Kick-off: six-axis heavy payload robot arm

Line builders who handle engine blocks, axles and castings keep asking us for a floor-standing six-axis arm that lifts half a tonne. They choose from a data sheet and build the arm into their own cells. We plan 800 a year, at a factory cost of at most €45,000 each without the control cabinet.

**Work**
- 500 kg, tool included, centred 300 mm ahead of the tool flange and 250 mm off its axis.
- Reach of 2,826 mm from the base axis to the wrist centre.
- Every axis at 65°/s or faster; repeatability ±0.1 mm.
- Stations stand all round the arm, so there may be no dead sector.
- With the wrist straight, the arm enters a round machine opening 550 mm across, 800 mm deep from the flange, and rolls its wrist there.
- Three shifts a day, 5 to 45 °C, oily dust and splashes.

**Interfaces**
- Tool flange to ISO 9409-1-200-12-M16.
- Four M24 floor anchors, 1,200 x 1,040 mm apart. Everything that stands still, cable sockets included, fits in 1.6 x 1.6 m.
- At most 3,300 kg complete, because of our customers' cranes. Truck forks of 160 x 50 mm must be able to lift it.
- 400 V servo amplifiers and the controller sit in a separate cabinet.

**Safety and service**
- ISO 10218-1. With the power off, every axis holds the full load. A mechanical stop on the base axis catches the loaded arm at full speed.
- Any motor can be changed without dismantling gearing.

**Supplied with it**
- A light locating frame for workpieces up to 50 kg, centred 650 mm ahead of the flange. It enters four 25 mm holes at (190, 240), (−95, 185), (−190, −240) and (95, −185) mm from the flange axis. Customers add their own clamps.

## Design

**What the stretched arm asks**

I number the axes A1 to A6 from the floor. I put A2 500 mm out from A1, make the link 1,300 mm long, and set the wrist centre 1,025 mm along and 55 mm across from A3. Stretched out, that gives 500 + 1,300 + √(1,025² + 55²) = 2,826 mm.

The worst load is the arm held level. I estimate 400 kg for the link, 400 kg for the forearm with its motors and 250 kg for the wrist. About A2 the payload gives 500 × 9.81 × 2.94 = 14.4 kN m, the wrist 5.5, the forearm 5.1 and the link 1.8: together 26.8 kN m. A3 sees 8.1 from the payload and 2.3 from the wrist, 10.4 kN m.

For cost I want one large motor for A1 to A3 and one smaller motor for the wrist axes. The large one gives 60 N m at stall and turns at up to 3,100 rpm. At 65°/s that allows a ratio of 286 at most. A3 needs 10,400 / (60 × 0.85) = 204, so 245 suits it. A2 would need 525, which leaves 35°/s. It needs help.

A counterweight is the simple answer. To take 16 kN m at a lever of 0.7 m it would weigh 2,300 kg, and the mass limit rules that out. I choose a hydropneumatic cylinder that pulls on an ear of the link, with two 3.5 l accumulators. Bore 80 and rod 40 leave 3,770 mm². At 231 bar that pulls 87 kN, and with the link level the lever is 184 mm, so it takes 16.0 kN m. With the link upright the lever shrinks to about 9 mm, where little help is needed. The drive keeps 10.8 kN m level and, by estimate, 11.2 at the worst pose. At 5 °C the gas presses about 5% less, which makes that about 12.0. A ratio of 227 would hold only 11.55, so A2 has 260: that holds 60 × 0.85 × 260 = 13.3.

A1 lifts nothing but must start the stretched arm, about 9,700 kg m². The drive peaks at 28.5 kN m, but the reducer may take only 22 at every start. That gives 2.3 rad/s², 0.7 s to full speed. At rest its main bearing carries about 34 kN m of tilt, against a rating of 44; what turning and A2's starts add is still to be worked out, and may mean gentler starts.

For all six joints I buy two-stage cycloidal reducers whose preloaded main bearings also serve as the joints' bearings; only A5 has another, in the opposite prong. One arc minute of lost motion at A1 moves the wrist centre 0.8 mm, so plain gear trains with a separate bearing are a poor start for ±0.1 mm. A1 and A2 share one reducer size and differ only in the first stage.

**Getting three drives through a 550 mm hole**

Motors in the wrist would be direct and simple. But each weighs 20 kg and adds 0.46 kN m at A2, which can't spare three times that, and its cables would twist with A4. So the three wrist motors stand in a row behind the elbow, 165 mm apart, and three concentric shafts run forward: a 50 mm tube for A4, a 35 mm tube for A5 and a 20 mm shaft for A6. The A3 motor sits on the far side of the forearm. Its 36 mm pinion shaft crosses the 50 mm tube within the 55 mm offset, with 12 mm between them.

In the fork, mitre gears turn the A5 and A6 drives outward and a toothed belt in each prong brings them to the A5 axis. All of A6's ratio, 139, lies in its last reducer, so its mitre gears carry only 2,100 / (139 × 0.85) = 18 N m.

The payload's lever about A5 is √(590² + 250²) = 641 mm. With the hand's own weight that makes about 3.24 kN m, the same for A4, against 3.4 held. A6 needs 1.2 of its 2.1.

**A full circle, and something to stop it**

A fixed lug and a dog would stop A1 short of a full turn. I let the column's dog push a loose ring instead. The ring's nose travels 25.5° to either side before it meets a stop on the base, which gives ±185° and 1.5° of overrun.

The loaded arm at 90°/s carries ½ × 9,700 × 1.57² = 12 kJ. At 6.6 J/cm³, which a good polyurethane buffer takes, that asks for 1.8 litres of rubber on each side. So each stop is a soft steel tube, 45 mm across with a 4 mm wall, under a polyurethane cap. The drive's peak presses it with 28.5 / 0.274 = 104 kN, or 202 MPa on 515 mm², which it should survive. In a runaway with the torque off it folds, at an estimated 210 kN over 57 of its 65 mm, and is replaced. If the drive still pushes, only 106 kN stop the arm, and that takes 113 mm.

**Iron, sheet and cables**

Base, column, link, forearm, fork and swivel housing are ductile iron, sand cast. Taken as a plain box with 20 mm walls, the link's waist sees about 10 MPa at full load, so stiffness decides. Aluminium has less than half of iron's. Welded steel would be stiff enough, but at 800 a year it means hours of fitting and welding on every arm, while a pattern is paid for once. The cost target settles it. Castings get 1.5 to 3° of draft and, in general, 4 mm of stock on machined faces. The link's long core needs support and a way out, so three 100 mm windows in its inner face do both and are plugged later.

The two connector boxes are machined from aluminium castings of one pattern. Shafts are turned, milled for their keys and ground. Most covers are laser-cut sheet, and the locating frame is welded from sawn tube and 12 mm plate.

The cylinder's barrel is turned from thick tube to 96 mm, which is less than the root of its 100 mm thread. So the thread needs no relief, and 8 mm of wall hold the oil: at 350 bar 35 × 80 / 16 = 175 MPa in S355. A 95 mm barrel with a 92 mm thread would keep 4.5 mm at the relief and see 311. Every barrel gets a pressure test. The gland is 160 mm across, which leaves 6 mm between the oil and the holes for its port blocks' screws.

Six power cables and six resolver cables leave the boxes behind the base and lie in a loop inside a sheet drum, which takes up A1's turn. A conduit then follows the link and arches over the elbow to the forearm. No cable crosses the wrist. Gaskets, shaft seals and a bellows on the cylinder rod keep the dirt out.

**Putting it together**

Ring and floor plate are welded, then the base's seat is milled. Base, A1 reducer, loose ring and column go on in that order; then the link with its reducer, the forearm, the shafts from both ends, the rear belts, the swivel housing and the wrist belts. The cylinder is pinned in empty and then charged. For service its oil is let off before the eye pin is drawn.

Each motor comes off with four screws: the large ones slide out of a keyed pinion, the wrist motors part at a jaw coupling. A hatch on the forearm opens onto the rear belts.

**Check against the brief**

- Payload and reach: the reach is met, 2,826 mm; the 500 kg are not shown yet. A2 has a tenth in hand at 5 °C, 13.3 kN m against 12.0, and A4 and A5 have 5%, all on estimated masses, so the first castings must be weighed, and lightened if they exceed them.
- Speed: the gearing allows it. A3 does 75°/s at 3,062 rpm, and A2, the slowest, 71 at 3,077. But with the full load in the worst pose at 5 °C, 65°/s ask 16 kW of A2's 11 kW motor and 14 kW of A3's, which is the same, so its short-time torque curve must be checked before release.
- Repeatability: to be tested.
- No dead sector: met, 370° of travel.
- Opening: met with the locating frame off, as that is wider than the opening. The fork rolls within 480 mm, and the slim part is 960 mm long.
- Three shifts, dirt and heat: to be tested. The reducers of A2 to A5 are rated for means of 8.8, 7.0, 2.0 and 2.0 kN m, less than they hold at worst, so a cycle that always holds full load at full stretch and offset shortens their life.
- Tool flange, anchors and 400 V supply: met. The power contacts carry 40 A against 30 A at stall.
- Floor space: met, about 1.43 x 1.45 m.
- Mass: met at an estimated 2,945 kg.
- Forks: met, with pockets of 190 x 58 mm.
- Holding with the power off: met. A2 asks 46 N m of its 140 N m brake, A4 17 of 32. If the oil is lost, A2 asks 26,800 / 260 = 103 N m, at which an 85 N m brake would slip. The drive can't hold that load for long, so the pressure gauge belongs in the daily round. A sudden loss calls for a pressure switch that stops the arm, which isn't in the model yet. 140 N m stay under 44,000 / 260 = 169 at A2 and 35,000 / 245 = 143 at A3, the most their reducers take in an emergency stop. So the three large motors remain one type, 20 mm longer and dearer for the brake. At A3 that leaves 2%, and a brake can grip harder than its rating, so its maker must still confirm an upper limit. With the oil lost, only 140 × 260 − 26,800 = 9.6 kN m are left to stop the arm's 4.7 kJ at full speed, and it runs on by about 30°. Whether the brake bears that heat is to be tested.
- Base stop: missed if the drive still pushes, so the tubes must get longer, or the stop circuit must be shown to cut the torque first. The rest is to be tested, as the tube's folding force is only worked out and also pushes sideways on the main bearing.
- ISO 10218-1: to be assessed together with the cabinet, which holds the stop circuit.
- Motor change: met, once the axis is propped, as each brake sits in its motor.
- Locating frame: the 24 mm pins fit the holes, and with the whole workpiece on one pin the longest arm of the front plate sees about 107 MPa. The struts, which bend as well as pull, are to be tested.
- Cost: not costed; the €45,000 stay open until motors, reducers and castings are quoted.

Other weak spots, all still open:

- The A2 and A3 buffers are plain polyurethane blocks. A2 at 71°/s carries about 4.7 kJ, and I don't count on them for that; the controller's limits must act first. Both axes need stops that fold like A1's, worked out and tested for their own energy; making room for them may cost some travel.
- Thick places in column and forearm may hide shrinkage voids, and the link's outer corners above the shoulder are thick beside their walls. I'll section the first castings there; any voids must be cured with feeders or chills.

The model that follows still has the plain blocks, which must change before its release.

design.py (build123d, millimetres) builds the pieces and their assembly, and ends with product, the parts list, where each made piece names the folder of its shop programs. Its other words: bodies: what moves as one, the first standing still; joins: how the copies of a body hold; joints: a tree, each at 0 in the pose drawn; stops: copies that meet at the end of a range; loops: pins that close a linkage; couples: gears, screws, belts and cables; followers: pushed along until they touch; springs: their two ends; order: each copy with the way it comes from, and how far; show: about six seconds of the product at work; stands: false if it is held, hung or bolted down; mounted: what a wall, door or bench holds; pushed: stays until it is moved on; yearly: how many are made in a year; spec: the ratings, loads, sizes and flows of such a product; drives: what moves each axis; tools: tool points with their payload; harnesses: wires and cables with their ends, holds and runs, cut to length. Part 1 of 6:

FILE: design.py
"""Six-axis heavy payload arm: 500 kg, 2,826 mm reach, on its floor plate and with its gripper frame."""
import math
from bisect import bisect
from collections import defaultdict
from contextlib import contextmanager
from copy import deepcopy
from functools import cache
from itertools import accumulate
from types import SimpleNamespace as Sizes

from build123d import *


def polar(radius, angle):
    return radius * math.cos(math.radians(angle)), radius * math.sin(math.radians(angle))


def circle(pcd, count, start=None):
    """Places on a pitch circle; they straddle the x axis unless start is given."""
    return [polar(pcd / 2, (180 / count if start is None else start) + 360 * k / count) for k in range(count)]


def corners(x, y):
    return [(a * x / 2, b * y / 2) for a in (-1, 1) for b in (-1, 1)]


# ---------------------------------------------------------------- axes and pose
A2_OUT, A2_HIGH = 500, 1045
LINK_LENGTH = 1300
ARM_OFFSET, ARM_LENGTH = 55, 1025
HAND_LENGTH = 290
POSE = {"A1": 23, "A2": -77, "A3": 140, "A4": 30, "A5": -63, "A6": -15}
RANGE = {"A1": (-185, 185), "A2": (-130, 20), "A3": (-100, 144), "A4": (-350, 350), "A5": (-120, 120), "A6": (-350, 350)}
SPEED = {"A1": 90, "A2": 71, "A3": 75, "A4": 90, "A5": 83, "A6": 130}

# ---------------------------------------------------------------- shop sizes
STOCK = 4  # left on cast faces that are machined
DRAFT = math.tan(math.radians(2))
PLAY = 0.04  # a small spigot is so much under its seat
UNIT_PLAY = 0.1  # and a large spigot so much
HUB_PLAY = 0.02  # and a shaft in a keyed hub so much
PRESS = 0.02  # interference of bearings and keys
LEAD = 0.8  # lead-in chamfer of seats and spigots
PITCH = {3: 0.5, 4: 0.7, 5: 0.8, 6: 1, 8: 1.25, 10: 1.5, 12: 1.75, 16: 2, 20: 2.5, 24: 3}
TAP_DRILL = {3: 2.5, 4: 3.3, 5: 4.2, 6: 5, 8: 6.8, 10: 8.5, 12: 10.2, 13.16: 11.8, 16: 14, 18: 16.5, 20: 17.5, 24: 21, 26: 24.5, 30: 28}
CLEAR = {3: 3.4, 4: 4.5, 5: 5.5, 6: 6.6, 8: 9, 10: 11, 12: 13.5, 16: 17.5, 20: 22, 24: 26}
HEAD = {3: 5.5, 4: 7, 5: 8.5, 6: 10, 8: 13, 10: 16, 12: 18, 16: 24, 20: 30}  # ISO 4762
HEX_KEY = {3: 2.5, 4: 3, 5: 4, 6: 5, 8: 6, 10: 8, 12: 10, 16: 14, 20: 17}
G14 = (13.16, 1.337)  # ISO 228 G1/4
OIL_PORT, SMALL_PORT = (18, 1.5), (10, 1)  # DIN 906
# Keys by their shaft, with the depth of their seats in shaft and hub: DIN 6885-1, and the low form of DIN 6885-3 on the two tubes.
KEYS = {d: Sizes(w=w, h=h, deep=deep, hub=hub) for d, w, h, deep, hub in
        ((20, 6, 6, 3.5, 2.8), (24, 8, 7, 4, 3.3), (25, 8, 7, 4, 3.3), (35, 10, 6, 3.7, 2.4), (38, 10, 8, 5, 3.3), (50, 14, 6, 4, 2.1))}

# ---------------------------------------------------------------- bought drive units
MAIN_MOTOR = Sizes(square=192, length=410, sockets=295, flange=14, pilot=180, pcd=215, m=12, shaft=38, shaft_length=80, journal=40, bearing=80, plug=40, stall=60, peak=180, brake=140, brake_long=62, kg=51)
WRIST_MOTOR = Sizes(square=155, length=265, sockets=195, flange=12, pilot=130, pcd=165, m=10, shaft=24, shaft_length=50, journal=30, bearing=62, plug=23, stall=22, peak=65, brake=32, brake_long=42, kg=20)
TORQUE_CONSTANT = 2  # N m an ampere, in both motors: 375 V at 3,100 rpm, which no axis passes
SOCKET = Sizes(apart=32, high=26)  # a motor's two sockets
# A reducer's z runs from its output face to its back. case, out: pitch circle, number and thread of the screws.
LARGE = Sizes(od=520, body=440, length=190, flange=(130, 170), case=(482, 24, 16), hub=350, out=(300, 18, 20), bore=404, pins=52, pin=10, throw=2.4, module=1.25, sun=25, planet=125, cam=64, stem=56, recess=180)
TURNTABLE = Sizes(**vars(LARGE) | {"module": 2.5, "sun": 16, "planet": 59})  # the large reducer with the faster first stage of A1
MEDIUM = Sizes(od=396, body=340, length=150, flange=(24, 56), case=(368, 24, 12), hub=256, out=(212, 18, 16), bore=316, pins=56, pin=7, throw=1.6, module=2, sun=14, planet=61, cam=50, stem=36, recess=100)
HOLLOW = Sizes(od=264, body=220, length=84, flange=(18, 40), case=(243, 24, 10), hub=160, out=(120, 16, 12), bore=200, pins=60, pin=4, throw=1, module=1.25, sun=37, planet=59, cam=38, stem=50, recess=70)
SMALL = Sizes(od=224, body=180, length=100, flange=(12, 85), case=(202, 16, 8), hub=136, out=(96, 12, 12), bore=164, pins=86, pin=3, throw=0.65, module=1, sun=38, planet=61, cam=28, stem=42, recess=50)
SPIGOT = 5  # a carrier stands so deep in its seat
OIL_RING = Sizes(bore=447, cord=4, groove=(447, 457, 3.2))  # in the flange of the large reducers
LEVEL_PLUG = 32
# All screws but the wrist window's are set with threadlocker. Those of the reducers are class 12.9: at a friction of 0.15 each of their circles holds three times the rated torque.

# ---------------------------------------------------------------- floor plate and ring
PLATE = Sizes(x=1430, y=1220, t=20, clip=110, anchors=(1200, 1040))  # the four M24 anchors belong to the floor and are left out
RING = Sizes(od=1160, bore=840, t=65, seat=(1044, 3), holes=circle(1090, 12), clamps=(-135, 135, 45))
RING_PAD = Sizes(x=90, y=100, t=RING.t)
RING_LUG = Sizes(angle=-60, reach=665, wide=200)
RING_SEAT = RING.t - RING.seat[1]  # milled, drilled and reamed when the ring is welded to the plate
BASE_FACE = PLATE.t + RING_SEAT

# ---------------------------------------------------------------- base and drum; z from the base face
BASE = Sizes(foot=1004, toes=1032, toe_half=15, rim=30, shoulder=900, deck=155, wall=22, pedestal=540, recess=(280, 432, 42), pocket=(190, 58, 282, 88))
BASE_BOLTS = [p for a in (-105, 105) for b in (-462, 462) for p in ((a, b), (b, a))]
BASE_PINS = [(-468, 0), (468, 0)]
SWORD = Sizes(d=20, length=50, land=4, waist=14)  # the second of these pins
BASE_DRAINS = [polar(335, a) for a in (12, 140, 160, 205, 230, 250, 295, 340)]  # they take the milling fixture's screws first
COLUMN_UNDER = 585
A1_OUTPUT = COLUMN_UNDER + SPIGOT
A1_SEAT = A1_OUTPUT - LARGE.flange[1]
DRUM = Sizes(d=860, t=2, gap=5, lip=24, screws=(-80, -40, 0, 40, 80), window=(64, 132))
STRAP = Sizes(t=5, span=12, high=40, screws=(-3.5, 3.5))  # ties the halves of the drum together at the top
CARRIER_WALL = Sizes(t=45, bore=256)  # the column's walls on the A1 and A2 carriers; the motors pass through them

# ---------------------------------------------------------------- connector boxes
BRACKET = Sizes(t=10, neck=400, wide=440, start=300, step=445, end=820, screws=[(x, y) for x in (-50, 50) for y in (322, 378)], earth=(0, 800))
BOX = Sizes(x=192, y=270, high=110, wall=10, face=133.5, corner=12, foot=12, places=[(-108, 640), (108, 640)], entry=57, feet=(156, 306), earth=(45, -34, 18),
            screws=corners(176, 254) + corners(182, 84) + [(0, -130), (0, 130)])
COVER = Sizes(t=4, gasket=2, squeezed=1.6)  # of the boxes and the wrist's far side
POWER_SOCKET = Sizes(cutout=(112, 35), holes=corners(130, 32), module=17, poles=[(-4.25, -11), (4.25, -11), (-4.25, -1), (-2.5, 9), (2.5, 9), (4.25, -1)])  # heavy-duty housing, size 24B
DATA_SOCKET = Sizes(cutout=20, holes=corners(22.6, 22.6))  # M23 flange socket
BOARD = Sizes(x=160, y=104, t=1.6, at=48, spacer=5, sockets=(-60, -37, -14, 14, 37, 60), holes=[(x, y) for x in (-75, 0, 75) for y in (-33, 46)])

# ---------------------------------------------------------------- column
# Rows of the sculpted bodies: place along the body, its two edges in side view, its far and near face, fullness, parting.
COLUMN_ROWS = [(-492, 755, 912, -50, 190, 4.5, 0), (-330, 705, 934, -110, 190, 4.5, 0), (-230, 570, 966, -175, 198, 5, 0), (-100, 500, 1022, -205, 205, 5, 0),
               (40, 500, 1086, -205, 202, 5, 0), (170, 500, 1148, -175, 165, 5, 0), (300, 515, 1238, -115, 138, 5, 0), (420, 660, 1302, -82, 135, 5, 0), (766, 779, 1311, -78, 135, 5, 0)]
# The room inside it leaves a wall of about 20; its rows end in the corners' radius
COLUMN_ROOM = [(-370, 765, 898, -56, 168, 56), (-320, 724, 911, -94, 169, 68), (-230, 602, 942, -153, 177, 86), (-100, 520, 1000, -183, 184, 98), (40, 520, 1064, -184, 181, 104), (170, 520, 1125, -153, 144, 100),
               (235, 520, 1166, -123, 128, 94), (300, 540, 1213, -92, 116, 86), (360, 608, 1252, -72, 116, 82), (420, 712, 1280, -61, 114, 76), (470, 815, 1284, -60, 114, 68)]
COLUMN = Sizes(plate=870, edge=22, skirt=(600, 110), well=340, shroud=452, wall_holes=(420, 18), plate_holes=[polar(410, side * angle) for side in (-1, 1) for angle in (35, 50, 65, 105, 118, 130)], clamp=(-245, 194, 770))
A2_FACE = 205  # the link arm's inner face, from the middle plane
A2_OUTPUT = A2_FACE - LARGE.flange[1]
SLOT = Sizes(angle=200, radius=350, length=330, wide=84, mouth=64, branch=(-232, 236))
SLOT_COVER = Sizes(angle=210, span=54, high=125, t=3, screws=(-23, -1, 13), screw_high=8)
GUARD = Sizes(rear=-460, sides=(-280, -100), t=3, wall=(80, 145), slope=52)  # shields the conduit behind the slot cover

# ---------------------------------------------------------------- link arm
LINK_ROWS = [(-278, -278, 278, 210, 444, (4.5, 8), 238), (100, -252, 264, 211, 449, (4.5, 7), 238), (230, -222, 238, 212, 450, (4.2, 6), 238), (380, -197, 209, 212, 449, (4, 6), 238),
             (540, -178, 182, 212, 446, (4, 6), 238), (700, -168, 165, 212, 441, (4, 6), 238), (870, -176, 163, 212, 435, (4, 6), 238), (1060, -180, 174, 212, 426, (4, 6), 238),
             (1190, -185, 183, 211, 398, (4, 7), 238), (1488, -188, 188, 210, 340, (4, 8), 238)]
LINK = Sizes(wall=20, corner=115, hub=258, floor=255, recess=324, oval=40, ear=176, ear_face=452, pads=((184, 445), (975, 426)), pad=(70, 140), pad_off=-15, pad_holes=corners(40, 90))
LINK_ARCH = [(-70, 110), (-8, 48), (24, -26), (42, -105), (30, -195), (-20, -250), (-62, -288)]
LINK_HOLLOW = [(130, 260), (45, 158), (-12, 88, 14), (18, 55), (48, -20), (66, -105), (54, -200), (40, -260)]  # its end at the shoulder
CORE_WINDOWS = Sizes(places=(420, 640, 860), d=100, face=214, deep=12)  # in the inner face: their prints hold the long core down and vent it, and its sand leaves by them
EYE = (-35, 186)  # the counterbalance's pin, along and behind the link's axis
ELBOW_CAP = Sizes(d=256, t=6, boss=150, high=9, bore=100, pcd=128)
A3_OUTPUT = A2_FACE + SPIGOT
A3_SEAT = A3_OUTPUT - MEDIUM.flange[1]

# ---------------------------------------------------------------- forearm; x from A3 along A4
ARM_ROWS = [(-314, -257, 250, -105, 105, 8, 0), (-200, -238, 245, -110, 110, 6, 0), (-30, -194, 238, -128, 128, 4, 0), (150, -162, 212, -135, 135, 3, 0),
            (320, -140, 160, -133, 133, 2.3, 0), (430, -134, 137, -134, 134, 2, 0), (524, -138, 138, -138, 138, 2, 0)]
HATCH = Sizes(x=-235, opening=(86, 380), cover=(114, 408), face=114, t=10, screws=[(x, z) for x in (-50, 50) for z in (-165, -55, 55, 165)])  # over the belts, on the far side
ARM = Sizes(rear=-310, nose=520, wall=16, opening=(150, 456), bulkhead=(-164, -138), window=44, windows=[(0, -92), (0, 92)], motor=135, rib=(-270, -68, 72, 20, 113), lugs=((-200, 254, 100), (-23, -230, 133)), clamps=((130, 135, 172, 0), (-222, HATCH.face + HATCH.t, 120, -30)))
MOTOR_PITCH = 165
MOTOR_PLATE = Sizes(t=20, wide=210, high=504, corner=45, screws=[(y, z) for y in (-89, 89) for z in (-165, -55, 55, 165)], pins=[(-88, 110), (88, -110)])
PIN_SLOT = Sizes(long=10, wide=8 + PLAY)  # in the motor plate, toward the first pin: the second only clocks it
MOTOR_FACE = ARM.rear - MOTOR_PLATE.t
A4_OUTPUT = 650
A4_SEAT = A4_OUTPUT - HOLLOW.flange[1]
NOSE_D = 276

# ---------------------------------------------------------------- wrist; from the wrist centre
FORK_ROWS = [(-384, -109, 109, -109, 109, 2, 0), (-358, -110, 112, -109, 109, 2, 0), (-322, -136, 146, -108, 108, 2.6, 0), (-275, -165, 180, -108, 108, 3.6, 0),
             (-190, -172, 186, -109, 109, 4.5, 0), (109, -172, 186, -109, 109, 4.5, 0)]
FORK = Sizes(neck=A4_OUTPUT - SPIGOT - ARM_LENGTH, floor=-325, front=-200, gap=(-114, 120), room=136, hub_seat=140, rim=198, rim_wide=15, near=103, far=116, tail=73, chamber=142, seat=62, bore=150,
             lid=(174, 146, 160), lid_rim=5, lid_flats=160, hub=(174, 24, 8), retainer=(161, 6, 5))
# The window's screws tighten on steel sleeves, round which the pane floats; only its foam gasket presses it against the washers, with under 2 MPa
WINDOW = Sizes(t=4, gasket=3, squeezed=2, m=4, sleeve=6, hole=7, inset=8.5, washer=(12, 4.3, 1))
CROSS = -250  # the cross shafts
SWIVEL_ROWS = [(-141, -108, 108, -141, 141, 5, 0), (55, -109, 109, -135, 135, 4.2, 0), (120, -111, 111, -118, 118, 2.5, 0), (155, -112, 112, -113, 113, 2, 0), (177, -112, 112, -112, 112, 2, 0)]
A5_OUTPUT = 118
A5_SEAT = A5_OUTPUT - HOLLOW.flange[1]
TRUNNION = Sizes(seat=102, d=120, screws=(90, 6, 8))
A6_OUTPUT = 258
A6_SEAT = A6_OUTPUT - SMALL.flange[1]
A6_ROOM = Sizes(d=122, seat=17)  # behind the A6 reducer; 12 of wall stand between its seat and the relief for the A5 reducer
FLANGE = Sizes(d=250, pcd=200, n=12, m=16, pin=12, bore=125, skirt=16)  # ISO 9409-1-200-12-M16; the skirt shields the A6 seal and carries the zeroing notch

# ---------------------------------------------------------------- wrist drive train
SHAFT_D = 20
STUB_D = 25
TIGHT = 0.01  # the ball bearings' inner rings are pressed on k5 journals; their outer rings slide into H7 seats
JOURNAL, BEARING_SEAT, SEAL_LAND = SHAFT_D + TIGHT, 42, 25
HUB_SEAT = SHAFT_D - HUB_PLAY
SEALS = {20: (26, 4), 25: (35, 7), 30: (40, 7), 35: (47, 7)}  # by their shaft: seat and width
SET_SCREW = Sizes(m=6, length=6, in_hub=6)
# Circlips by their shaft, DIN 471: thickness, diameter and width of the groove, width at the back and at the lugs, and the lugs' holes.
CIRCLIPS = {d: Sizes(t=t, groove=groove, wide=wide, back=back, lug=lug, hole=hole) for d, t, groove, wide, back, lug, hole in
            ((20, 1.2, 19, 1.3, 2.6, 4, 2), (35, 1.5, 33, 1.6, 3.9, 5.6, 2.5), (50, 2, 47, 2.15, 5.1, 6.9, 2.5))}
SHIMS = 1  # a pack behind each mitre gear sets its mesh, and one at the inner shaft's front bearing the end play
THRUST_BEARING = 5.75
SMALL_BEVEL = Sizes(module=3, teeth=20, face=14, back=45, hub=34, front=23)
A4_TUBE = Sizes(od=50, bore=38, rear=-211, front=A4_OUTPUT - HOLLOW.length - 6, needle=16)
A5_TUBE = Sizes(od=35, bore=23, rear=-255, front=ARM_LENGTH + CROSS - SMALL_BEVEL.back - SHIMS - THRUST_BEARING, needle=16, bearing=A4_OUTPUT + 10)
INNER_SHAFT = Sizes(rear=-279, front=ARM_LENGTH + FORK.front + 12, tip=(16.5, 4), lead=0.4)  # its polished tip opens the seal's lip and finds the rear needle bearing
LAY = Sizes(length=70, seat=52, flange=76, t=5, screws=(64, 4, 5), starts={"A4": -171, "A5": -201})  # the lay shafts' housings
REAR_BEARINGS = -160
TUBE_RETAINER = Sizes(d=104, bore=73, screws=(92, 4, 5))
# Each hub of a coupling is slit, and an M8 screw at 25 N m clamps it for 80 N m, more than the motor's peak; its key only backs the clamp.
COUPLING = Sizes(d=65, hub=24, gap=18, front=-256, slit=2, screw=22, head=7)
LARGE_BEVEL = Sizes(module=2.5, teeth=32, face=12, back=73, hub=52, nest=46)
TUBE_BEVEL = Sizes(**vars(LARGE_BEVEL) | {"back": ARM_LENGTH + CROSS - A5_TUBE.bearing - 14 - CIRCLIPS[A5_TUBE.od].t - SHIMS, "nest": 53})  # its key lies behind the seats in the tube
SPIRAL = 35  # the teeth's thrust is 1.2 kN at most toward a gear's shims, and 0.3 kN the other way, on its set screw
MESHING = Sizes(way=10, lead=400)
CARTRIDGE = Sizes(start=18, inner=74, outer=144, end=184.5, seal=88, keys=((34, 20), (60, 25), (165, 32)), nose=56, neck=66, seat=85, flange=112, screws=(98, 4, 6))  # along its shaft, from the gears' apex
# A screw through the A6 input gear clamps it and the bearing against their shaft's shoulder, and so holds the shaft against the mitre gear's pull
INPUT_SCREW = Sizes(m=8, length=70, seat=241, free=0.5)  # seat: from the gears' apex; free: between the gear's collars and the reducer's wall
BELT = Sizes(pitch=8, wide=30, land=0.7, back=1.5, tooth=3.1)  # HTD 8M
PULLEY = Sizes(wide=38, hub=12, small=24, large=48, tube=28, equal=36)
# Each pulley has one flange, and the two of a belt have theirs on opposite sides: the belt slides onto the first, and the second slides into the belt.
# start: where the teeth begin; outer: the flange is at their far end; screw: the set screw's place; recess: for a screw in the shaft's end; turn: of the teeth against the keyway.
PULLEYS = {name: Sizes(teeth=teeth, bore=bore, hub=hub, start=start, outer=outer, screw=screw, recess=recess, turn=turn) for name, teeth, bore, hub, start, outer, screw, recess, turn in (
    ("A4", PULLEY.large, A4_TUBE.od, 64, PULLEY.hub - CIRCLIPS[A4_TUBE.od].t, False, 38, 0, 0), ("A4 lay", PULLEY.small, SHAFT_D, 33, 0, True, 44, 0, 0),
    ("A5", PULLEY.tube, A5_TUBE.od, 0, 0, False, 28, 0, POSE["A4"]), ("Small", PULLEY.small, SHAFT_D, 33, PULLEY.hub, True, 6, 30, 0),
    ("Large", PULLEY.large, STUB_D, 38, PULLEY.hub, False, 0, 32, 0),
    ("A6 idler", PULLEY.equal, SHAFT_D, 33, PULLEY.hub, False, 0, 30, POSE["A5"]), ("A6 cross", PULLEY.equal, SHAFT_D, 33, PULLEY.hub, True, 0, 30, 0))}
BELT_FRONT = {"A4": REAR_BEARINGS - PULLEY.hub, "A5": LAY.starts["A5"] - PULLEY.hub}
# A roller presses on the back of each belt; turning its eccentric hub takes up or gives more than 1 mm of belt. Its place is taken from the driving pulley, along and across.
ROLLER = Sizes(d=52, wide=34, throw=5, post=19, sunk=11)
BELTS = {"Wrist": Sizes(pinion=PULLEY.small, wheel=PULLEY.large, centres=-CROSS, length=800, roller=(118, 42), post="Wrist"),
         "A6": Sizes(pinion=PULLEY.equal, wheel=PULLEY.equal, centres=-CROSS, length=792, roller=(118, 51.5), post="Wrist"),
         "A4": Sizes(pinion=PULLEY.small, wheel=PULLEY.large, centres=MOTOR_PITCH, length=632, roller=(68, 46), post="A4"),
         "A5": Sizes(pinion=PULLEY.small, wheel=PULLEY.tube, centres=MOTOR_PITCH, length=544, roller=(78, 39), post="A5")}
POSTS = {"Wrist": (22, 60), "A4": (12, 50), "A5": (54, 90)}  # length, and the screw's
# All of A6's ratio, 139, lies in its reducer: both pairs of small mitre gears carry 18 N m at the axis's rated torque and 38 in an emergency stop, at 9.5 m/s; those of A5 21 and 46, at 11.1 m/s.
# Under reversing load they bear 0.7 of their ratings, 41 and 54 N m.

# ---------------------------------------------------------------- end stops
# Each buffer of A2 and A3 is squeezed flat between two cast faces, OVERRUN past the end of its axis's range; its screws only keep it in place. The rated torques press it with 14 to 20 MPa.
OVERRUN = 1.5
BUFFER = Sizes(long=70, wide=46, high=45, plate=5, screws=[(-20, 0), (20, 0)])
# A1 turns more than once: a dog under the column drags the nose of a loose ring against one of two lugs of the base. Angles are half widths, but for the dog's place, the keepers' places from it and the whole width of a lug.
# Two keepers under the column hold the ring down where the blow would lift it.
A1_STOP = Sizes(radii=(267, 308), buffer=274, dog=70, dog_half=10, dog_under=514, nose_half=9, lug=40, lug_top=509, bore=LARGE.body + 0.5, od=480, t=80, keepers=(-70, 70), keeper=(225, 250), keeper_half=7, lift=2)
A1_DRAG = RANGE["A1"][1] + OVERRUN - (180 - A1_STOP.dog_half - A1_STOP.nose_half)
# Each lug carries a soft steel tube with a polyurethane cap. It bears the drive's peak torque, 104 kN, unharmed; in a runaway it folds at about 210 kN, and is then renewed.
# The 12 kJ of the loaded arm at full reach and speed take 57 of its 65 of stroke. square: how far from its seat the nose stands square to it, at half that stroke.
CRUSH = Sizes(d=45, wall=4, floor=8, m=10, length=108, cap=12, dome=40, plug=10, square=90, depth=25)
CRUSH_DOME = Vector(A1_STOP.buffer, CRUSH.square + CRUSH.dome - CRUSH.length - CRUSH.cap - DRAFT * CRUSH.depth)
CRUSH_LEAD = math.degrees(math.asin(CRUSH.dome / CRUSH_DOME.length) - math.atan2(CRUSH_DOME.Y, CRUSH_DOME.X))  # the nose meets the cap so much sooner
A1_LUGS = [(A1_STOP.dog + 180 + side * (A1_DRAG + A1_STOP.nose_half + CRUSH_LEAD), side) for side in (-1, 1)]  # where the nose stands square to a tube, and on which side of that its lug lies
A2_STOP = Sizes(radii=(268, 337), buffer=300, striker=(-21, 10), lug=21)  # angles from the link's axis
A2_LUGS = [(A2_STOP.striker[0] - RANGE["A2"][1] - OVERRUN, -1), (A2_STOP.striker[1] - RANGE["A2"][0] + OVERRUN, 1)]
A3_STOP = Sizes(radii=(206, 276), buffer=238, strikers=((137, 155, 260), (184, 208, 278)))  # from, to, outer radius
A3_LUGS = [(A3_STOP.strikers[1][1] + RANGE["A3"][1] + OVERRUN - 360, 1), (A3_STOP.strikers[0][0] + RANGE["A3"][0] - OVERRUN, -1)]  # the two flanks of one lug
# A round buffer stands in each scoop of the fork and meets the A6 reducer's steel case squarely, half a degree past the range. The payload's 183 J at full speed squeeze it by 12, to 124 degrees.
A5_STOP = Sizes(angle=RANGE["A5"][1] + 0.5, along=200, d=40, high=30, scoop=(236, 46), floor=81, pad=(-234, 50, 50, 37))  # scoop: diameter, and how far its axis lies beyond the neck's
LUG_FACE, STRIKER_FACE = 199, 147  # from the middle plane

# ---------------------------------------------------------------- zeroing
# A dial gauge on a cartridge pushes its sprung pin onto the other link; the pin lies deepest in the V notch at these angles.
ZERO = {"A1": 40, "A2": -90, "A3": 90, "A4": 0, "A5": 90, "A6": 0}
GAUGE = Sizes(m=8, reach=16, gap=2, notch=1.5)  # reach: from its seat to the pin's tip, drawn back
LONG_GAUGE = Sizes(m=12, reach=112, radius=290, rib=634)
HOLDER = Sizes(t=10, wide=22, screws=[(56, 0), (80, 0)], flange_screws=[(83, -12), (83, 12)])
NOTCHES = Sizes(a2=318, a3=(264, 190), a4=(-368, 127), a5=(132, 109), a6=242)

# ---------------------------------------------------------------- counterbalance; x from its pivot
# Oil on the rod's side, 3,770 mm2, stands at 195 bar with the link upright and 231 with it level. It then pulls 87 kN on a lever of 184, and takes 16.0 of the 26.8 kN m at A2.
# Over all poses, with 500 kg or without, the A2 drive is left with 11.2 kN m at most, 12.0 in the cold, and the A3 drive with 10.4.
PIVOT = (-416, 838)
CYLINDER = Sizes(plane=305, bore=80, od=96, rod=40, barrel=(76, 467), nose=(96, 12), gland=(425, 540), gland_d=160, flats=69, port=476, guard=(515, 560), guard_d=80, eye=190, eye_wide=100,
                 piston=46, spigot=(32, 16), rod_length=514, rod_eye=108, rod_eye_wide=50, neck=95, pin=60, journal=65, bush=70, cap=112, lock=(126, 14), cuff=58)
PIN_CORE = CYLINDER.pin - 2 * STOCK
PIVOT_FACE = CYLINDER.plane - CYLINDER.eye_wide / 2 - 1
EYE_FACE = CYLINDER.plane - CYLINDER.rod_eye_wide / 2 - 2
ACCUMULATOR = Sizes(d=180, length=300, out=142)
PORT_BLOCK = Sizes(x=52, y=78, high=116, side=52, screws=corners(34, 58))

# ---------------------------------------------------------------- cable ways
GLANDS = {"Signal": Sizes(m=50, bore=20.5, across=55, nut=60), "Power": Sizes(m=63, bore=41, across=68, nut=70)}  # the six holes of an insert are drawn as one
CLAMP = Sizes(bore=50.5, guide=66, large=66.5, middle=46, branch=31.5, small=28, od=78, wide=36, high=40, foot=116, holes=94, t=10)
CLAMP_PAD = COLUMN_UNDER + COLUMN.edge
LINK_CLAMPS = [(-18, -25, 345), (1138, -15, 305)]  # along and behind the link's axis, and the pad's height
ARM_CLAMP = Sizes(x=285, near=85, pad=185, turn=18)
BASE_CLAMP, LOOP_CLAMP, SPLIT_CLAMP, SLOT_CLAMP, PLATE_CLAMP = (356, 50), (356, 88), (354, 110), (352, 160), (370, 278)  # radius and angle about A1

# ---------------------------------------------------------------- gripper frame; z from the flange face, y up
GRIPPER = Sizes(t=12, beam=(-35, 100), beam_size=80, beam_high=175, head=450, head_d=180, spacer=140, spider=522, tube=20, wall=4,
                tips=[(190, 240), (-95, 185), (-190, -240), (95, -185)], nose=(225, -15))
STRUTS = {"top": ((-22, 150, 112), (-78, 152, 522)), "near": ((-22, 120, 112), (-25, -45, 450)), "far": ((22, 138, 112), (35, 10, 450)),
          "side": ((89, -24, 12), (62, -38, 450)), "bottom": ((24, -89, 12), (20, -74, 450))}


# ================================================================ sculpted bodies
def girth(x, y0, y1, z0, z1, n, mid, slope):
    """The outline across X at x: y0 to y1 wide at height mid, z0 to z1 high. n: 2 an ellipse, 3 full, 6 nearly square; (above, below) if they differ. Both halves lean in from mid by slope, the draft."""
    y, half, edges = (y0 + y1) / 2, (y1 - y0) / 2, []
    for high, power in zip((z1 - mid, z0 - mid), n if isinstance(n, tuple) else (n, n)):
        if abs(high) < 1e-6:
            edges.append(Edge.make_line((x, y1, mid), (x, y0, mid)))
            continue
        lean = min(slope * abs(high), 0.6 * half)
        turns = [k * math.pi / 400 for k in range(401)]
        rise = [abs(math.sin(t)) ** (2 / power) if 0 < k < 400 else 0 for k, t in enumerate(turns)]
        fine = [Vector(x, y + (half - lean * r) * math.copysign(abs(math.cos(t)) ** (2 / power), math.cos(t)), mid + high * r) for t, r in zip(turns, rise)]
        run = [0, *accumulate((b - a).length for a, b in zip(fine, fine[1:]))]
        spots = [(bisect(run, s := run[-1] * k / 12) - 1, s) for k in range(1, 12)]
        points = [fine[0], *(fine[i] + (fine[i + 1] - fine[i]) * ((s - run[i]) / (run[i + 1] - run[i])) for i, s in spots), fine[-1]]
        ways = [Vector(0, -lean, way * high).normalized() * (run[-1] / 12) for way in (1, -1)]
        edges.append(Edge.make_spline(points, ways, parameters=list(range(13)), scale=False))
    return Wire(edges)


def rounded(s, depth, how):
    """Rows that close the end s over depth: a "dome", a barrel about "y" or "z" (which narrows at its tip, for draft), or "flat" with an edge of that radius."""
    x, y0, y1, z0, z1, n, mid = s
    y, out = (y0 + y1) / 2, []
    for f in (0.12, 0.2, 0.3, 0.4, 0.5, 0.6, 0.7, 0.8, 0.87, 0.93, 0.97, 0.99, 1):
        fy, fz = {"dome": (f, f), "y": (1, f), "z": (f, 1 - (1 - f) ** 4 * 1.3), "flat": (1, 1)}[how]
        edge = abs(depth) * (1 - f) * (how == "flat")
        out.append((x + depth * (1 - math.sqrt(1 - f * f)), y + (y0 - y) * fy + edge, y + (y1 - y) * fy - edge, mid + (z0 - mid) * fz + edge, mid + (z1 - mid) * fz - edge, n, mid))
    return out


def even(rows):
    """Rows at even steps, on curves that pass through the given ones and never overshoot them: a loft through uneven sections bulges."""
    flat = [(*r[:5], *(r[5] if isinstance(r[5], tuple) else (r[5], r[5])), r[6]) for r in rows]
    steps = [math.hypot(b[0] - a[0], max(abs(v - u) for u, v in zip(a[1:5], b[1:5]))) for a, b in zip(flat, flat[1:])]
    rates = [[(v - u) / h for u, v in zip(a, b)] for a, b, h in zip(flat, flat[1:], steps)]
    slopes = [rates[0], *([2 * p * q / (p + q) if p * q > 0 else 0 for p, q in zip(a, b)] for a, b in zip(rates, rates[1:])), rates[-1]]
    out, count = [], min(max(round(sum(steps) / 15), 20), 40)
    for i in range(count):
        s, k = i * sum(steps) / (count - 1), 0
        while k < len(steps) - 1 and s > steps[k]:
            s, k = s - steps[k], k + 1
        t, h = s / steps[k], steps[k]
        r = [(1 + 2 * t) * (1 - t) ** 2 * a + t * (1 - t) ** 2 * h * p + t * t * (3 - 2 * t) * b + t * t * (t - 1) * h * q for a, b, p, q in zip(flat[k], flat[k + 1], slopes[k], slopes[k + 1])]
        out.append((*r[:5], (r[5], r[6]), r[7]))
    return out


def laid(rows, wall, start, end, past):
    rows = [(*r[:5], r[5] if len(r) > 5 else 2.5, r[6] if len(r) > 6 else (r[3] + r[4]) / 2) for r in rows]
    if wall:
        slope = lambda k, i: (rows[min(k + 1, len(rows) - 1)][i] - rows[max(k - 1, 0)][i]) / (rows[min(k + 1, len(rows) - 1)][0] - rows[max(k - 1, 0)][0])
        rows = [(r[0], *(r[i] + wall * math.hypot(1, slope(k, i)) * (1 if i % 2 else -1) for i in range(1, 5)), *r[5:]) for k, r in enumerate(rows)]
    for way, how in ((1, start), (-1, end)):
        first, rest = (rows[0], rows[1:]) if way > 0 else (rows[-1], rows[-2::-1])
        first = (first[0] + way * (wall if how else -past * bool(wall)), *first[1:])
        rows = ((rounded(first, way * max(how[0] - wall, 1), how[1]) if how else [first]) + rest)[::way]
    return even(rows)


def sculpted(rows, wall=0.0, start=None, end=None, past=1.0, draft=1.5, at=Plane.XY):
    """A smooth solid along X through rows (x, y0, y1, z0, z1, n, mid); n and mid may be left off; mid = z0 (a flat bottom) is for solid bodies with square or dome ends only.
    start, end: (depth, "dome", "y", "z" or "flat") closes that end inside the first or last x, round or with an edge radius, and the next row lies further in than depth; None cuts it square and leaves it open.
    With wall: the room inside, which runs past an open end. at: where X, Y and Z lie."""
    rows = laid(rows, wall, start, end, past)
    near = [(rows[max(k - 1, 0)], rows[min(k + 1, len(rows) - 1)]) for k in range(len(rows))]
    steep = [min(math.hypot(1, max(abs(b[1] - a[1]), abs(b[2] - a[2])) / (b[0] - a[0])), 4) for a, b in near]
    return Solid.make_loft([at * girth(*r, math.tan(math.radians(draft)) * s) for r, s in zip(rows, steep)])


def patched(body, step=220):
    """The same body, with its long faces divided across X into patches."""
    box, faces = body.bounding_box(), body.faces()
    for x in range(round(box.min.X) + step // 2, round(box.max.X) - 40, step):
        faces = [patch for face in faces for half in Shell(face).split(Plane.YZ.offset(x), Keep.ALL) for patch in half.faces()]
    return Solid(Shell([deepcopy(face) for face in faces]))


# ================================================================ features
CUTS = []  # the machined features of the pieces built so far, for their programs
WASTE = []  # what the features take out of the casting in hand
UPRIGHT = (Align.CENTER, Align.CENTER, Align.MIN)


def top(z, x=0, y=0, turn=0):
    return Plane((x, y, z), (*polar(1, turn), 0), (0, 0, 1))


def under(z, x=0, y=0, turn=0):
    return Plane((x, y, z), (*polar(1, turn), 0), (0, 0, -1))


def near(out, x=0, z=0):
    """A face that looks along -y and lies so far out on that side."""
    return Plane((x, -out, z), (1, 0, 0), (0, -1, 0))


def far(y, x=0, z=0):
    return Plane((x, y, z), (1, 0, 0), (0, 1, 0))


def front(x, y=0, z=0):
    return Plane((x, y, z), (0, 1, 0), (1, 0, 0))


def back(x, y=0, z=0):
    return Plane((x, y, z), (0, 1, 0), (-1, 0, 0))


def radial(radius, angle, z):
    return Plane((*polar(radius, angle), z), (0, 0, 1), (*polar(1, angle), 0))


def spun(plane, turn):
    return Plane(plane.location * Rot(0, 0, turn))


def revolved(profile, on=Plane.XY):
    """A solid of revolution about the plane's normal, from corners (diameter, height) or (diameter, height, radius)."""
    with BuildPart() as solid:
        with BuildSketch(Plane(on.origin, on.x_dir, -on.y_dir)):
            add(outline([(p[0] / 2, *p[1:]) for p in profile]))
        revolve(axis=Axis(on.origin, on.z_dir))
    return solid.part


def outline(points):
    """A face from corners (x, y) or (x, y, radius)."""
    if sum(a[0] * b[1] - a[1] * b[0] for a, b in zip(points, points[1:] + points[:1])) < 0:
        points = points[::-1]
    shape = Face(Wire.make_polygon([p[:2] for p in points]))
    for p in points:
        if len(p) > 2:
            shape = shape.fillet_2d(p[2], [shape.vertices().sort_by_distance((*p[:2], 0))[0]])
    return shape


def boss(on, d, high, edge=0):
    """A round boss with draft that is d across at its face, on the plane, and reaches down by high. Its edge is broken, or has that radius."""
    rim = [(d, 0, edge)] if edge else [(d - 4, 0), (d, -2)]
    return revolved([(0, 0), *rim, (d + 2 * DRAFT * high, -high), (0, -high)], on)


def pad(on, x, y, high, corner=8, below=0):
    """A block that is x by y on the plane and narrows with draft to high above it, and to below under it."""
    levels = [-below, 0, high] if below else [0, high]
    wires = [outline([(a * (x / 2 - DRAFT * abs(h)), b * (y / 2 - DRAFT * abs(h)), corner) for a, b in ((1, 1), (-1, 1), (-1, -1), (1, -1))]).outer_wire() for h in levels]
    return Solid.make_loft([on.offset(h) * wire for h, wire in zip(levels, wires)], ruled=True)


def sector(on, radii, start, end, high, back=(0, 0), below=0):
    """A block between two radii and two angles, with its top on the plane. It widens with draft down to high, and narrows again for below; back: how far each flank stands behind its angle."""
    def wire(grown):
        arcs = []
        for r in (radii[0] - grown, radii[1] + grown):
            a, b = start + math.degrees(math.asin((back[0] - grown) / r)), end - math.degrees(math.asin((back[1] - grown) / r))
            arcs.append([polar(r, angle) for angle in (a, (a + b) / 2, b)])
        inner, outer = arcs
        face = Face(Wire([Edge.make_three_point_arc(*outer), Edge.make_line(outer[2], inner[2]), Edge.make_three_point_arc(*inner[::-1]), Edge.make_line(inner[0], outer[0])]))
        return face.fillet_2d(4, face.vertices()).outer_wire()
    levels = [(0, 0), (high, high), *[(high + below, high - below)] * bool(below)]
    return Solid.make_loft([on.offset(-depth) * wire(DRAFT * run) for depth, run in levels], ruled=True)


def stop_lug(on, stop, angle, side, high, below=0, behind=BUFFER.high):
    """The lug of a buffer that is met squarely at that angle."""
    return sector(on, stop.radii, *sorted((angle, angle + side * stop.lug)), high, (behind, 0)[::side], below)


def flank(on, stop, angle, side, depth=BUFFER.wide / 2 + 1, behind=BUFFER.high):
    """A buffer's seat on its lug, so deep under the lug's top."""
    return Plane(on.location * Rot(0, 0, angle) * Pos(stop.buffer, side * (behind - DRAFT * depth), -depth) * Rot(side * 88, 0, 0))


def drill_point(d, angle=140):
    return d / 2 * math.tan(math.radians(90 - angle / 2)) if d <= 25 else 0


@contextmanager
def machining():
    """The features within are taken out of the casting together, at the end."""
    WASTE.append([])
    yield
    add(WASTE.pop(), mode=Mode.SUBTRACT)


def take_out(*solids):
    if WASTE:
        WASTE[-1] += solids
    else:
        add(solids, mode=Mode.SUBTRACT)


def cut(kind, on, places, profile, **sizes):
    CUTS.append(Sizes(kind=kind, on=on, places=list(places), **sizes))
    tool = revolved([(0, profile[0][1]), *profile, (0, profile[-1][1] - sizes.get("point", 0))])
    take_out(*(on.location * Pos(*p) * tool for p in places))


def faced(on, d, stock=STOCK, bore=0):
    """Mills a round face down to the plane."""
    cut("face", on, [(0, 0)], [(d, stock + 1), (d, 0)], d=d, stock=stock, bore=bore)


def stub(on, d, high, cleared, lead=0):
    """Mills down to the plane round a stub, out to the diameter cleared."""
    CUTS.append(Sizes(kind="stub", on=on, places=[(0, 0)], d=d, high=high, cleared=cleared, lead=lead))
    tip = [(d - 2 * lead, high), (d, high - lead)] if lead else [(d, high)]
    add(revolved([(d, 0), (cleared, 0), (cleared, high), *tip], on), mode=Mode.SUBTRACT)


def back_faced(on, d, bore, stock=STOCK):
    """Mills a round face that looks away from the plane's normal, through the bore."""
    cut("back", on, [(0, 0)], [(d, 0), (d, -stock - 1)], d=d, stock=stock, bore=bore)


def bored(on, d, depth, cored=0, lead=LEAD):
    """A seat with its lead-in; cored is the hole that is there before."""
    mouth = [(d + 2 * lead, 0), (d, -lead)] if lead else [(d, 0)]
    cut("bore", on, [(0, 0)], [*mouth, (d, -depth)], d=d, depth=depth, cored=cored, lead=lead)


def drilled(on, places, d, depth, above=0, angle=140):
    cut("drill", on, places, [(d, above), (d, -depth)], d=d, depth=depth, above=above, point=drill_point(d, angle))


def reamed(on, places, d, depth):
    pilot = d - 0.2
    cut("ream", on, places, [(d, 0), (d, -depth), (pilot, -depth), (pilot, -depth - 2)], d=d, depth=depth, pilot=pilot, drill=depth + 2)


def tapped(on, places, d, depth, pitch=None, drill=None):
    pitch, pilot = pitch or PITCH[d], TAP_DRILL[d]
    drill = drill or depth + 2 * pitch
    cut("tap", on, places, [(d, 0), (d, -depth), (pilot, -depth), (pilot, -drill)], d=d, depth=depth, pitch=pitch, pilot=pilot, drill=drill, point=drill_point(pilot))


def sunk(on, places, d, above):
    """Counterbores or spot faces whose floor is the plane."""
    cut("sink", on, places, [(d, above), (d, 0)], d=d, above=above)


def pocket(on, x, y, above, corner=11):
    """A milled pocket whose floor is the plane."""
    CUTS.append(Sizes(kind="pocket", on=on, places=[(0, 0)], x=x, y=y, above=above, corner=corner))
    with BuildSketch(on) as floor:
        SlotOverall(x, y) if 2 * corner == y else RectangleRounded(x, y, corner)
    take_out(extrude(floor.sketch, above, dir=on.z_dir, mode=Mode.PRIVATE))


def notch(on, length):
    """A 90 degree V along the plane's x."""
    CUTS.append(Sizes(kind="notch", on=on, places=[(-length / 2, 0), (length / 2, 0)], depth=GAUGE.notch))
    with BuildSketch(on.offset(0.5)) as mouth:
        SlotCenterToCenter(length, 2 * (GAUGE.notch + 0.5))
    extrude(mouth.sketch, -GAUGE.notch - 0.45, taper=45, mode=Mode.SUBTRACT)


def holder_seat(on, places=HOLDER.screws):
    """on: under the holder's cartridge, with x toward its screws."""
    pocket(Plane(on.location * Pos(sum(x for x, _ in places) / 2, 0)), 70, 70, STOCK + 1)
    tapped(on, places, 6, 12)


def keyseats(d, places):
    """Keys' seats (middle, length) on the +x side of a shaft along z."""
    key = KEYS[d]
    for z, length in places:
        pocket(radial(d / 2 - key.deep, 0, z), length, key.w - PRESS, key.deep + 1, (key.w - PRESS) / 2)


def keyway(d, z0, z1):
    with Locations((0, 0, z0)):
        Box(d / 2 + KEYS[d].hub, KEYS[d].w, z1 - z0, align=(Align.MIN, Align.CENTER, Align.MIN), mode=Mode.SUBTRACT)


def set_screw_hole(z):
    """A quarter turn from the keyway."""
    add(sleeve(SET_SCREW.m, 0, 0, 70, radial(0, 90, z)), mode=Mode.SUBTRACT)


def stepped(z, *lands, lead=LEAD):
    """A profile that starts at z and runs through lands (diameter, where it ends), with a chamfer on each end and outer corner; a bore's lead is negative."""
    points = []
    for k, (d, end) in enumerate(lands):
        before = k == 0 or (d - lands[k - 1][0]) / lead > 3
        after = k == len(lands) - 1 or (d - lands[k + 1][0]) / lead > 3
        points += [(d - 2 * lead, z), (d, z + abs(lead))] if before else [(d, z + 2 * (abs(d - lands[k - 1][0]) < 0.5))]
        points += [(d, end - abs(lead)), (d - 2 * lead, end)] if after else [(d, end)]
        z = end
    return points


def hollow(z, *lands):
    return stepped(z, *lands, lead=-0.5)


def turned(outside, inside=(), grooves=(), threads=()):
    """A round piece along z. grooves: (floor diameter, mouth diameter, from, to); threads: (male, d, pitch, from, to)."""
    CUTS.append(Sizes(kind="turn", outside=outside, inside=list(inside), grooves=grooves, threads=threads))
    core = list(inside) or [(0, outside[0][1]), (0, outside[-1][1])]
    add(revolved([*outside, *core[::-1]]))
    for floor, mouth, z0, z1 in grooves:
        add(sleeve(max(floor, mouth), min(floor, mouth), z0, z1), mode=Mode.SUBTRACT)


def sleeve(od, bore, z0, z1, on=Plane.XY):
    return revolved([(bore, z0), (od, z0), (od, z1), (bore, z1)], on)


def holes(places, d):
    """Round holes in a sketch."""
    with Locations(*places):
        Circle(d / 2, mode=Mode.SUBTRACT)


def channel(wide, high, t):
    """The section of a sheet bent to a U, with an inside radius of one thickness."""
    a, b = wide / 2, wide / 2 - t
    return outline([(-a, high), (-a, 0, 2 * t), (a, 0, 2 * t), (a, high), (b, high), (b, t, t), (-b, t, t), (-b, high)])


def rolled(radius, t, span, high):
    """Sheet rolled to that inside radius, over span degrees about +x."""
    with BuildSketch(Plane.XZ.rotated((0, 0, -span / 2))) as edge:
        with Locations((radius, 0)):
            Rectangle(t, high, align=(Align.MIN, Align.MIN))
    revolve(edge.sketch, Axis.Z, span)


# ================================================================ castings as they leave the sand: skins and cores
A1_GAUGE_X, A1_GAUGE_Y = polar(LONG_GAUGE.radius, A1_STOP.dog)
A1_GAUGE = Plane(Pos(A1_GAUGE_X, A1_GAUGE_Y, LONG_GAUGE.rib - DRAFT * A1_GAUGE_Y) * Rot(-2, 0, 0))
A1_TIP = A1_GAUGE.offset(-LONG_GAUGE.reach).origin.rotate(Axis.Z, -ZERO["A1"])
A1_NOTCH = top(round(A1_TIP.Z) - GAUGE.gap, A1_TIP.X, A1_TIP.Y, A1_STOP.dog - ZERO["A1"])


@cache
def base_skin():
    wide, wall, floor = BASE.recess
    lip = DRUM.d - 2 * DRUM.t
    with BuildPart() as skin:
        add(revolved([(0, -STOCK), (BASE.foot + 2, -STOCK), (BASE.foot, BASE.rim, 10), (BASE.shoulder, BASE.deck, 14), (lip, BASE.deck), (lip - 1, BASE.deck + DRUM.lip),
                      (lip - 20, BASE.deck + DRUM.lip, 6), (lip - 116, BASE.deck, 30), (BASE.pedestal + 14, BASE.deck, 48), (BASE.pedestal, A1_SEAT + STOCK),
                      (LARGE.body - 8, A1_SEAT + STOCK), (LARGE.body - 12, A1_SEAT - 36, 8), (0, A1_SEAT - 36)]))
        for turn in (0, 90, 180, 270):  # recesses for the hold-down bolts, whose floors stand out as toes
            add(pad(under(BASE.deck + 5, *polar(wall + 100, turn), turn), 200, wide, BASE.deck + 5 - floor, 14), mode=Mode.SUBTRACT)
            add(sector(top(floor, turn=turn), (BASE.foot / 2 - 14, BASE.toes / 2), -BASE.toe_half, BASE.toe_half, floor + STOCK))
        for lug in A1_LUGS:
            add(stop_lug(top(A1_STOP.lug_top), A1_STOP, *lug, A1_STOP.lug_top - BASE.deck + 5, behind=CRUSH.square))
        angle = A1_STOP.dog - ZERO["A1"]  # the rib for the zeroing notch
        add(sector(top(A1_NOTCH.origin.Z + STOCK), A1_STOP.radii, angle - 3, angle + 3, A1_NOTCH.origin.Z - BASE.deck + 9))
    return skin.part


@cache
def base_core():
    """The hollow foot and pedestal, and the two fork pockets that run through them."""
    wide, high, out, level = BASE.pocket
    roof, inner = BASE.deck - BASE.wall, BASE.pedestal - 2 * BASE.wall
    with BuildPart() as core:
        add(revolved([(BASE.pedestal + 10, -20), (RING.bore - 30, -20), (RING.bore - 30, 26), (BASE.foot - 50, 26, 8), (BASE.shoulder - 30, roof, 10), (BASE.pedestal + 14, roof, 10)]))
        with PolarLocations(BASE.recess[1] - BASE.wall + 100, 4):  # metal behind the recesses
            Box(200, BASE.recess[0] + 2 * BASE.wall, 400, mode=Mode.SUBTRACT)
        with Locations((0, 0, 20)), PolarLocations(350, 4):  # ribs
            Box(200, 18, 200, align=UPRIGHT, mode=Mode.SUBTRACT)
        add(revolved([(0, -20), (inner + 10, -20), (inner, A1_SEAT - 58, 20), (0, A1_SEAT - 58)]))
        with BuildSketch(Plane.XZ):
            with Locations((-out, level), (out, level)):
                RectangleRounded(wide, high, 10)
        extrude(amount=BASE.foot / 2 + 20, both=True)
    return core.part


def shoulder(out, radius=0, angle=0):
    """A face of the column that looks at the link arm, placed about A2."""
    x, z = polar(radius, angle)
    return near(out, A2_OUT + x, A2_HIGH + z)


def plate_top(x, y, turn=0):
    """A place on the column plate's upper face."""
    return Plane(Pos(x, y, CLAMP_PAD + DRAFT * (COLUMN.plate / 2 - abs(y))) * Rot(-math.copysign(2, y), 0, 0) * Rot(0, 0, turn))


@cache
def column_skin():
    skirt, rise = COLUMN.skirt
    low, keeper = COLUMN_UNDER - STOCK, A1_OUTPUT - LARGE.flange[0] + A1_STOP.t + A1_STOP.lift
    with BuildPart() as skin:
        with BuildSketch(Plane.YZ):  # the plate thickens toward the parting
            add(outline([(-450, low - 20), (450, low - 20), (450, plate_top(0, 450).origin.Z), (0, plate_top(0, 0).origin.Z), (-450, plate_top(0, 450).origin.Z)]))
        extrude(amount=450, both=True)
        Cylinder(COLUMN.plate / 2, 800, align=UPRIGHT, mode=Mode.INTERSECT)
        add(revolved([(0, low), (skirt + 30, low), (skirt, CLAMP_PAD + 2), (skirt - 190, CLAMP_PAD + 42, 70), (skirt - 290, COLUMN_UNDER + rise + 30), (0, COLUMN_UNDER + rise + 30)]))
        x, y, z = COLUMN.clamp
        add(pad(far(0, x, z), CLAMP.foot + 20, CLAMP.wide + 20, y))
        add(boss(near(PIVOT_FACE + STOCK, *PIVOT), 116, PIVOT_FACE))
        for angle, side in A2_LUGS:  # each lug has a root under the reducer's flange
            add(stop_lug(shoulder(LUG_FACE), A2_STOP, angle, side, LUG_FACE, below=30))
            add(sector(shoulder(132), (238, 300), *sorted((angle + side * 10.5, angle + side * (A2_STOP.lug - 1))), 132, below=20))
        add(pad(shoulder(0, 250, -ZERO["A2"]), 44, 66, HOLDER_FACE + STOCK, below=20))
        add(pad(far(150, A1_GAUGE_X, LONG_GAUGE.rib - 150 * DRAFT - 18), 48, 36, A1_GAUGE_Y - 130))
        add(patched(sculpted(COLUMN_ROWS, start=(76, "z"), end=(266, "z"), at=Plane.XZ)))
        add(revolved([(0, low), (LARGE.hub + 30, low), (LARGE.hub + 38, COLUMN_UNDER), (1200, COLUMN_UNDER), (1200, 400), (0, 400)]), mode=Mode.SUBTRACT)
        add(sector(under(A1_STOP.dog_under, turn=A1_STOP.dog), A1_STOP.radii, -A1_STOP.dog_half, A1_STOP.dog_half, COLUMN_UNDER + 5 - A1_STOP.dog_under))
        for angle in A1_STOP.keepers:
            add(sector(under(keeper, turn=A1_STOP.dog + angle), A1_STOP.keeper, -A1_STOP.keeper_half, A1_STOP.keeper_half, COLUMN_UNDER + 5 - keeper))
    return skin.part

@cache
def column_core():
    """The hollow body with the A1 motor's well, and the rooms on both sides of the A2 wall."""
    wall_near, wall_far = A2_OUTPUT + SPIGOT + STOCK, A2_OUTPUT - CARRIER_WALL.t - 2
    floor, hole = A1_OUTPUT + CARRIER_WALL.t + 2, CARRIER_WALL.bore - 2 * STOCK
    with BuildPart() as core:
        for x, low, high, inner, outer, corner in COLUMN_ROOM:
            with BuildSketch(front(x, -(inner + outer) / 2, (low + high) / 2)):
                RectangleRounded(outer - inner, high - low, corner)
        loft(ruled=True)
        with Locations(shoulder(0)):
            Cylinder(COLUMN.shroud / 2 + 28, 600, mode=Mode.SUBTRACT)
        with Locations(near(0, *PIVOT)):
            Cylinder(90, 600, mode=Mode.SUBTRACT)
        add(revolved([(0, 400), (1400, 400), (1400, floor - 24), (COLUMN.well + 90, floor - 24), (COLUMN.well + 4, floor), (0, floor)]), mode=Mode.SUBTRACT)
        add(revolved([(0, COLUMN_UNDER - 40), (hole, COLUMN_UNDER - 40), (hole, floor), (COLUMN.well, floor), (COLUMN.well, 1230), (0, 1230)]))
        add(revolved([(0, 160), (COLUMN.shroud + 6, 160), (COLUMN.shroud, wall_near - 3), (COLUMN.shroud - 8, wall_near - 7), (LARGE.hub + 40, wall_near - 7), (LARGE.hub + 30, wall_near),
                      (hole, wall_near), (hole, wall_far), (COLUMN.shroud - 20, wall_far), (COLUMN.shroud, wall_far - 10), (COLUMN.shroud + 8, -170), (0, -170)], shoulder(0)))
        add(revolved([(0, PIVOT_FACE + 30), (PIN_CORE, PIVOT_FACE + 30), (PIN_CORE, PIVOT_FACE - 90), (76, PIVOT_FACE - 104), (76, -8), (PIN_CORE, -22), (PIN_CORE, -100), (0, -100)], near(0, *PIVOT)))
        add(revolved([(0, 100), (150, 100), (150, 240), (0, 240)], far(0, 0, A1_OUTPUT + MAIN_MOTOR.sockets)))  # window for the A1 motor's cables
        with BuildSketch(top(COLUMN_UNDER - 10)):  # the harness's slot with its mouth, and the branch's
            with Locations(Rot(0, 0, SLOT.angle) * Pos(SLOT.radius, 0)):
                RectangleRounded(SLOT.wide, SLOT.length, 40)
                Rectangle(100, SLOT.mouth, align=(Align.MIN, Align.CENTER))
            with Locations(SLOT.branch):
                RectangleRounded(130, 56, 26, rotation=45)
        extrude(amount=COLUMN.edge + 28)
    return core.part


@cache
def link_skin():
    inner = -(A2_FACE - STOCK)
    parting = LINK_ROWS[0][6]
    with BuildPart() as skin:
        add(boss(far(inner), LARGE.od + 6, 32))
        add(boss(far(inner, LINK_LENGTH), MEDIUM.hub + 40, 32))
        add(boss(near(LINK.ear_face + STOCK, *EYE), LINK.ear - 12, LINK.ear_face + STOCK - parting - 2, 16))
        start, end = A2_STOP.striker
        add(sector(far(STOCK - STRIKER_FACE), A2_STOP.radii, -end, -start, parting - STRIKER_FACE - 6))
        for (start, end, radius), face in zip(A3_STOP.strikers, (STRIKER_FACE + 3, STRIKER_FACE - STOCK)):  # the second is milled for its notch
            add(sector(far(-face, LINK_LENGTH), (A3_STOP.radii[0], radius), -end, -start, parting - face - 2))
        add(patched(sculpted(LINK_ROWS, start=(278, "z"), end=(188, "z"), at=Plane.XZ)))
        add(revolved([(0, 1), (LARGE.body - 8, 1), (LARGE.body - 10, -28, 4), (0, -28)], far(inner)), mode=Mode.SUBTRACT)
        add(revolved([(0, 1), (174, 1), (172, -15, 4), (0, -15)], far(inner, LINK_LENGTH)), mode=Mode.SUBTRACT)
    return skin.part


@cache
def link_scoop():
    """The open side of the shoulder hub, and the room for the rod eye under the ear."""
    x, z, high = LINK_CLAMPS[0]
    half = CYLINDER.rod_eye_wide / 2
    with BuildPart() as scoop:
        with BuildSketch(near(LINK.hub)):
            with BuildLine():
                Spline(*LINK_ARCH)
                Polyline(LINK_ARCH[-1], (-160, -310), (-310, -310), (-310, 310), (-70, 310), LINK_ARCH[0])
            make_face()
            with Locations(EYE):
                Circle(LINK.ear / 2 + 2, mode=Mode.SUBTRACT)
        extrude(amount=215)
        with BuildSketch(near(LINK.hub, *EYE)):
            add(outline([(-130, -130), (-32, -130), (72, -5, 50), (140, 115), (-130, 115)]))
        extrude(amount=CYLINDER.plane + half + 12 - LINK.hub)
        add(boss(near(EYE_FACE, *EYE), 84, 30), mode=Mode.SUBTRACT)
        add(pad(near(LINK.hub - 5, x + 30, z), 110, CLAMP.foot + 14, high + 5 - LINK.hub), mode=Mode.SUBTRACT)
    return scoop.part


@cache
def link_recess():
    x, z, high = LINK_CLAMPS[1]
    with BuildPart() as recess:
        with BuildSketch(near(LINK.floor + STOCK, LINK_LENGTH - LINK.oval / 2)):
            SlotOverall(LINK.recess + LINK.oval, LINK.recess)
        extrude(amount=190)
        fillet(recess.faces().sort_by(Axis.Y)[-1].edges(), 16)
        add(pad(near(LINK.floor - 5, x - 20, z), 90, CLAMP.foot + 14, high + 5 - LINK.floor), mode=Mode.SUBTRACT)
    return recess.part
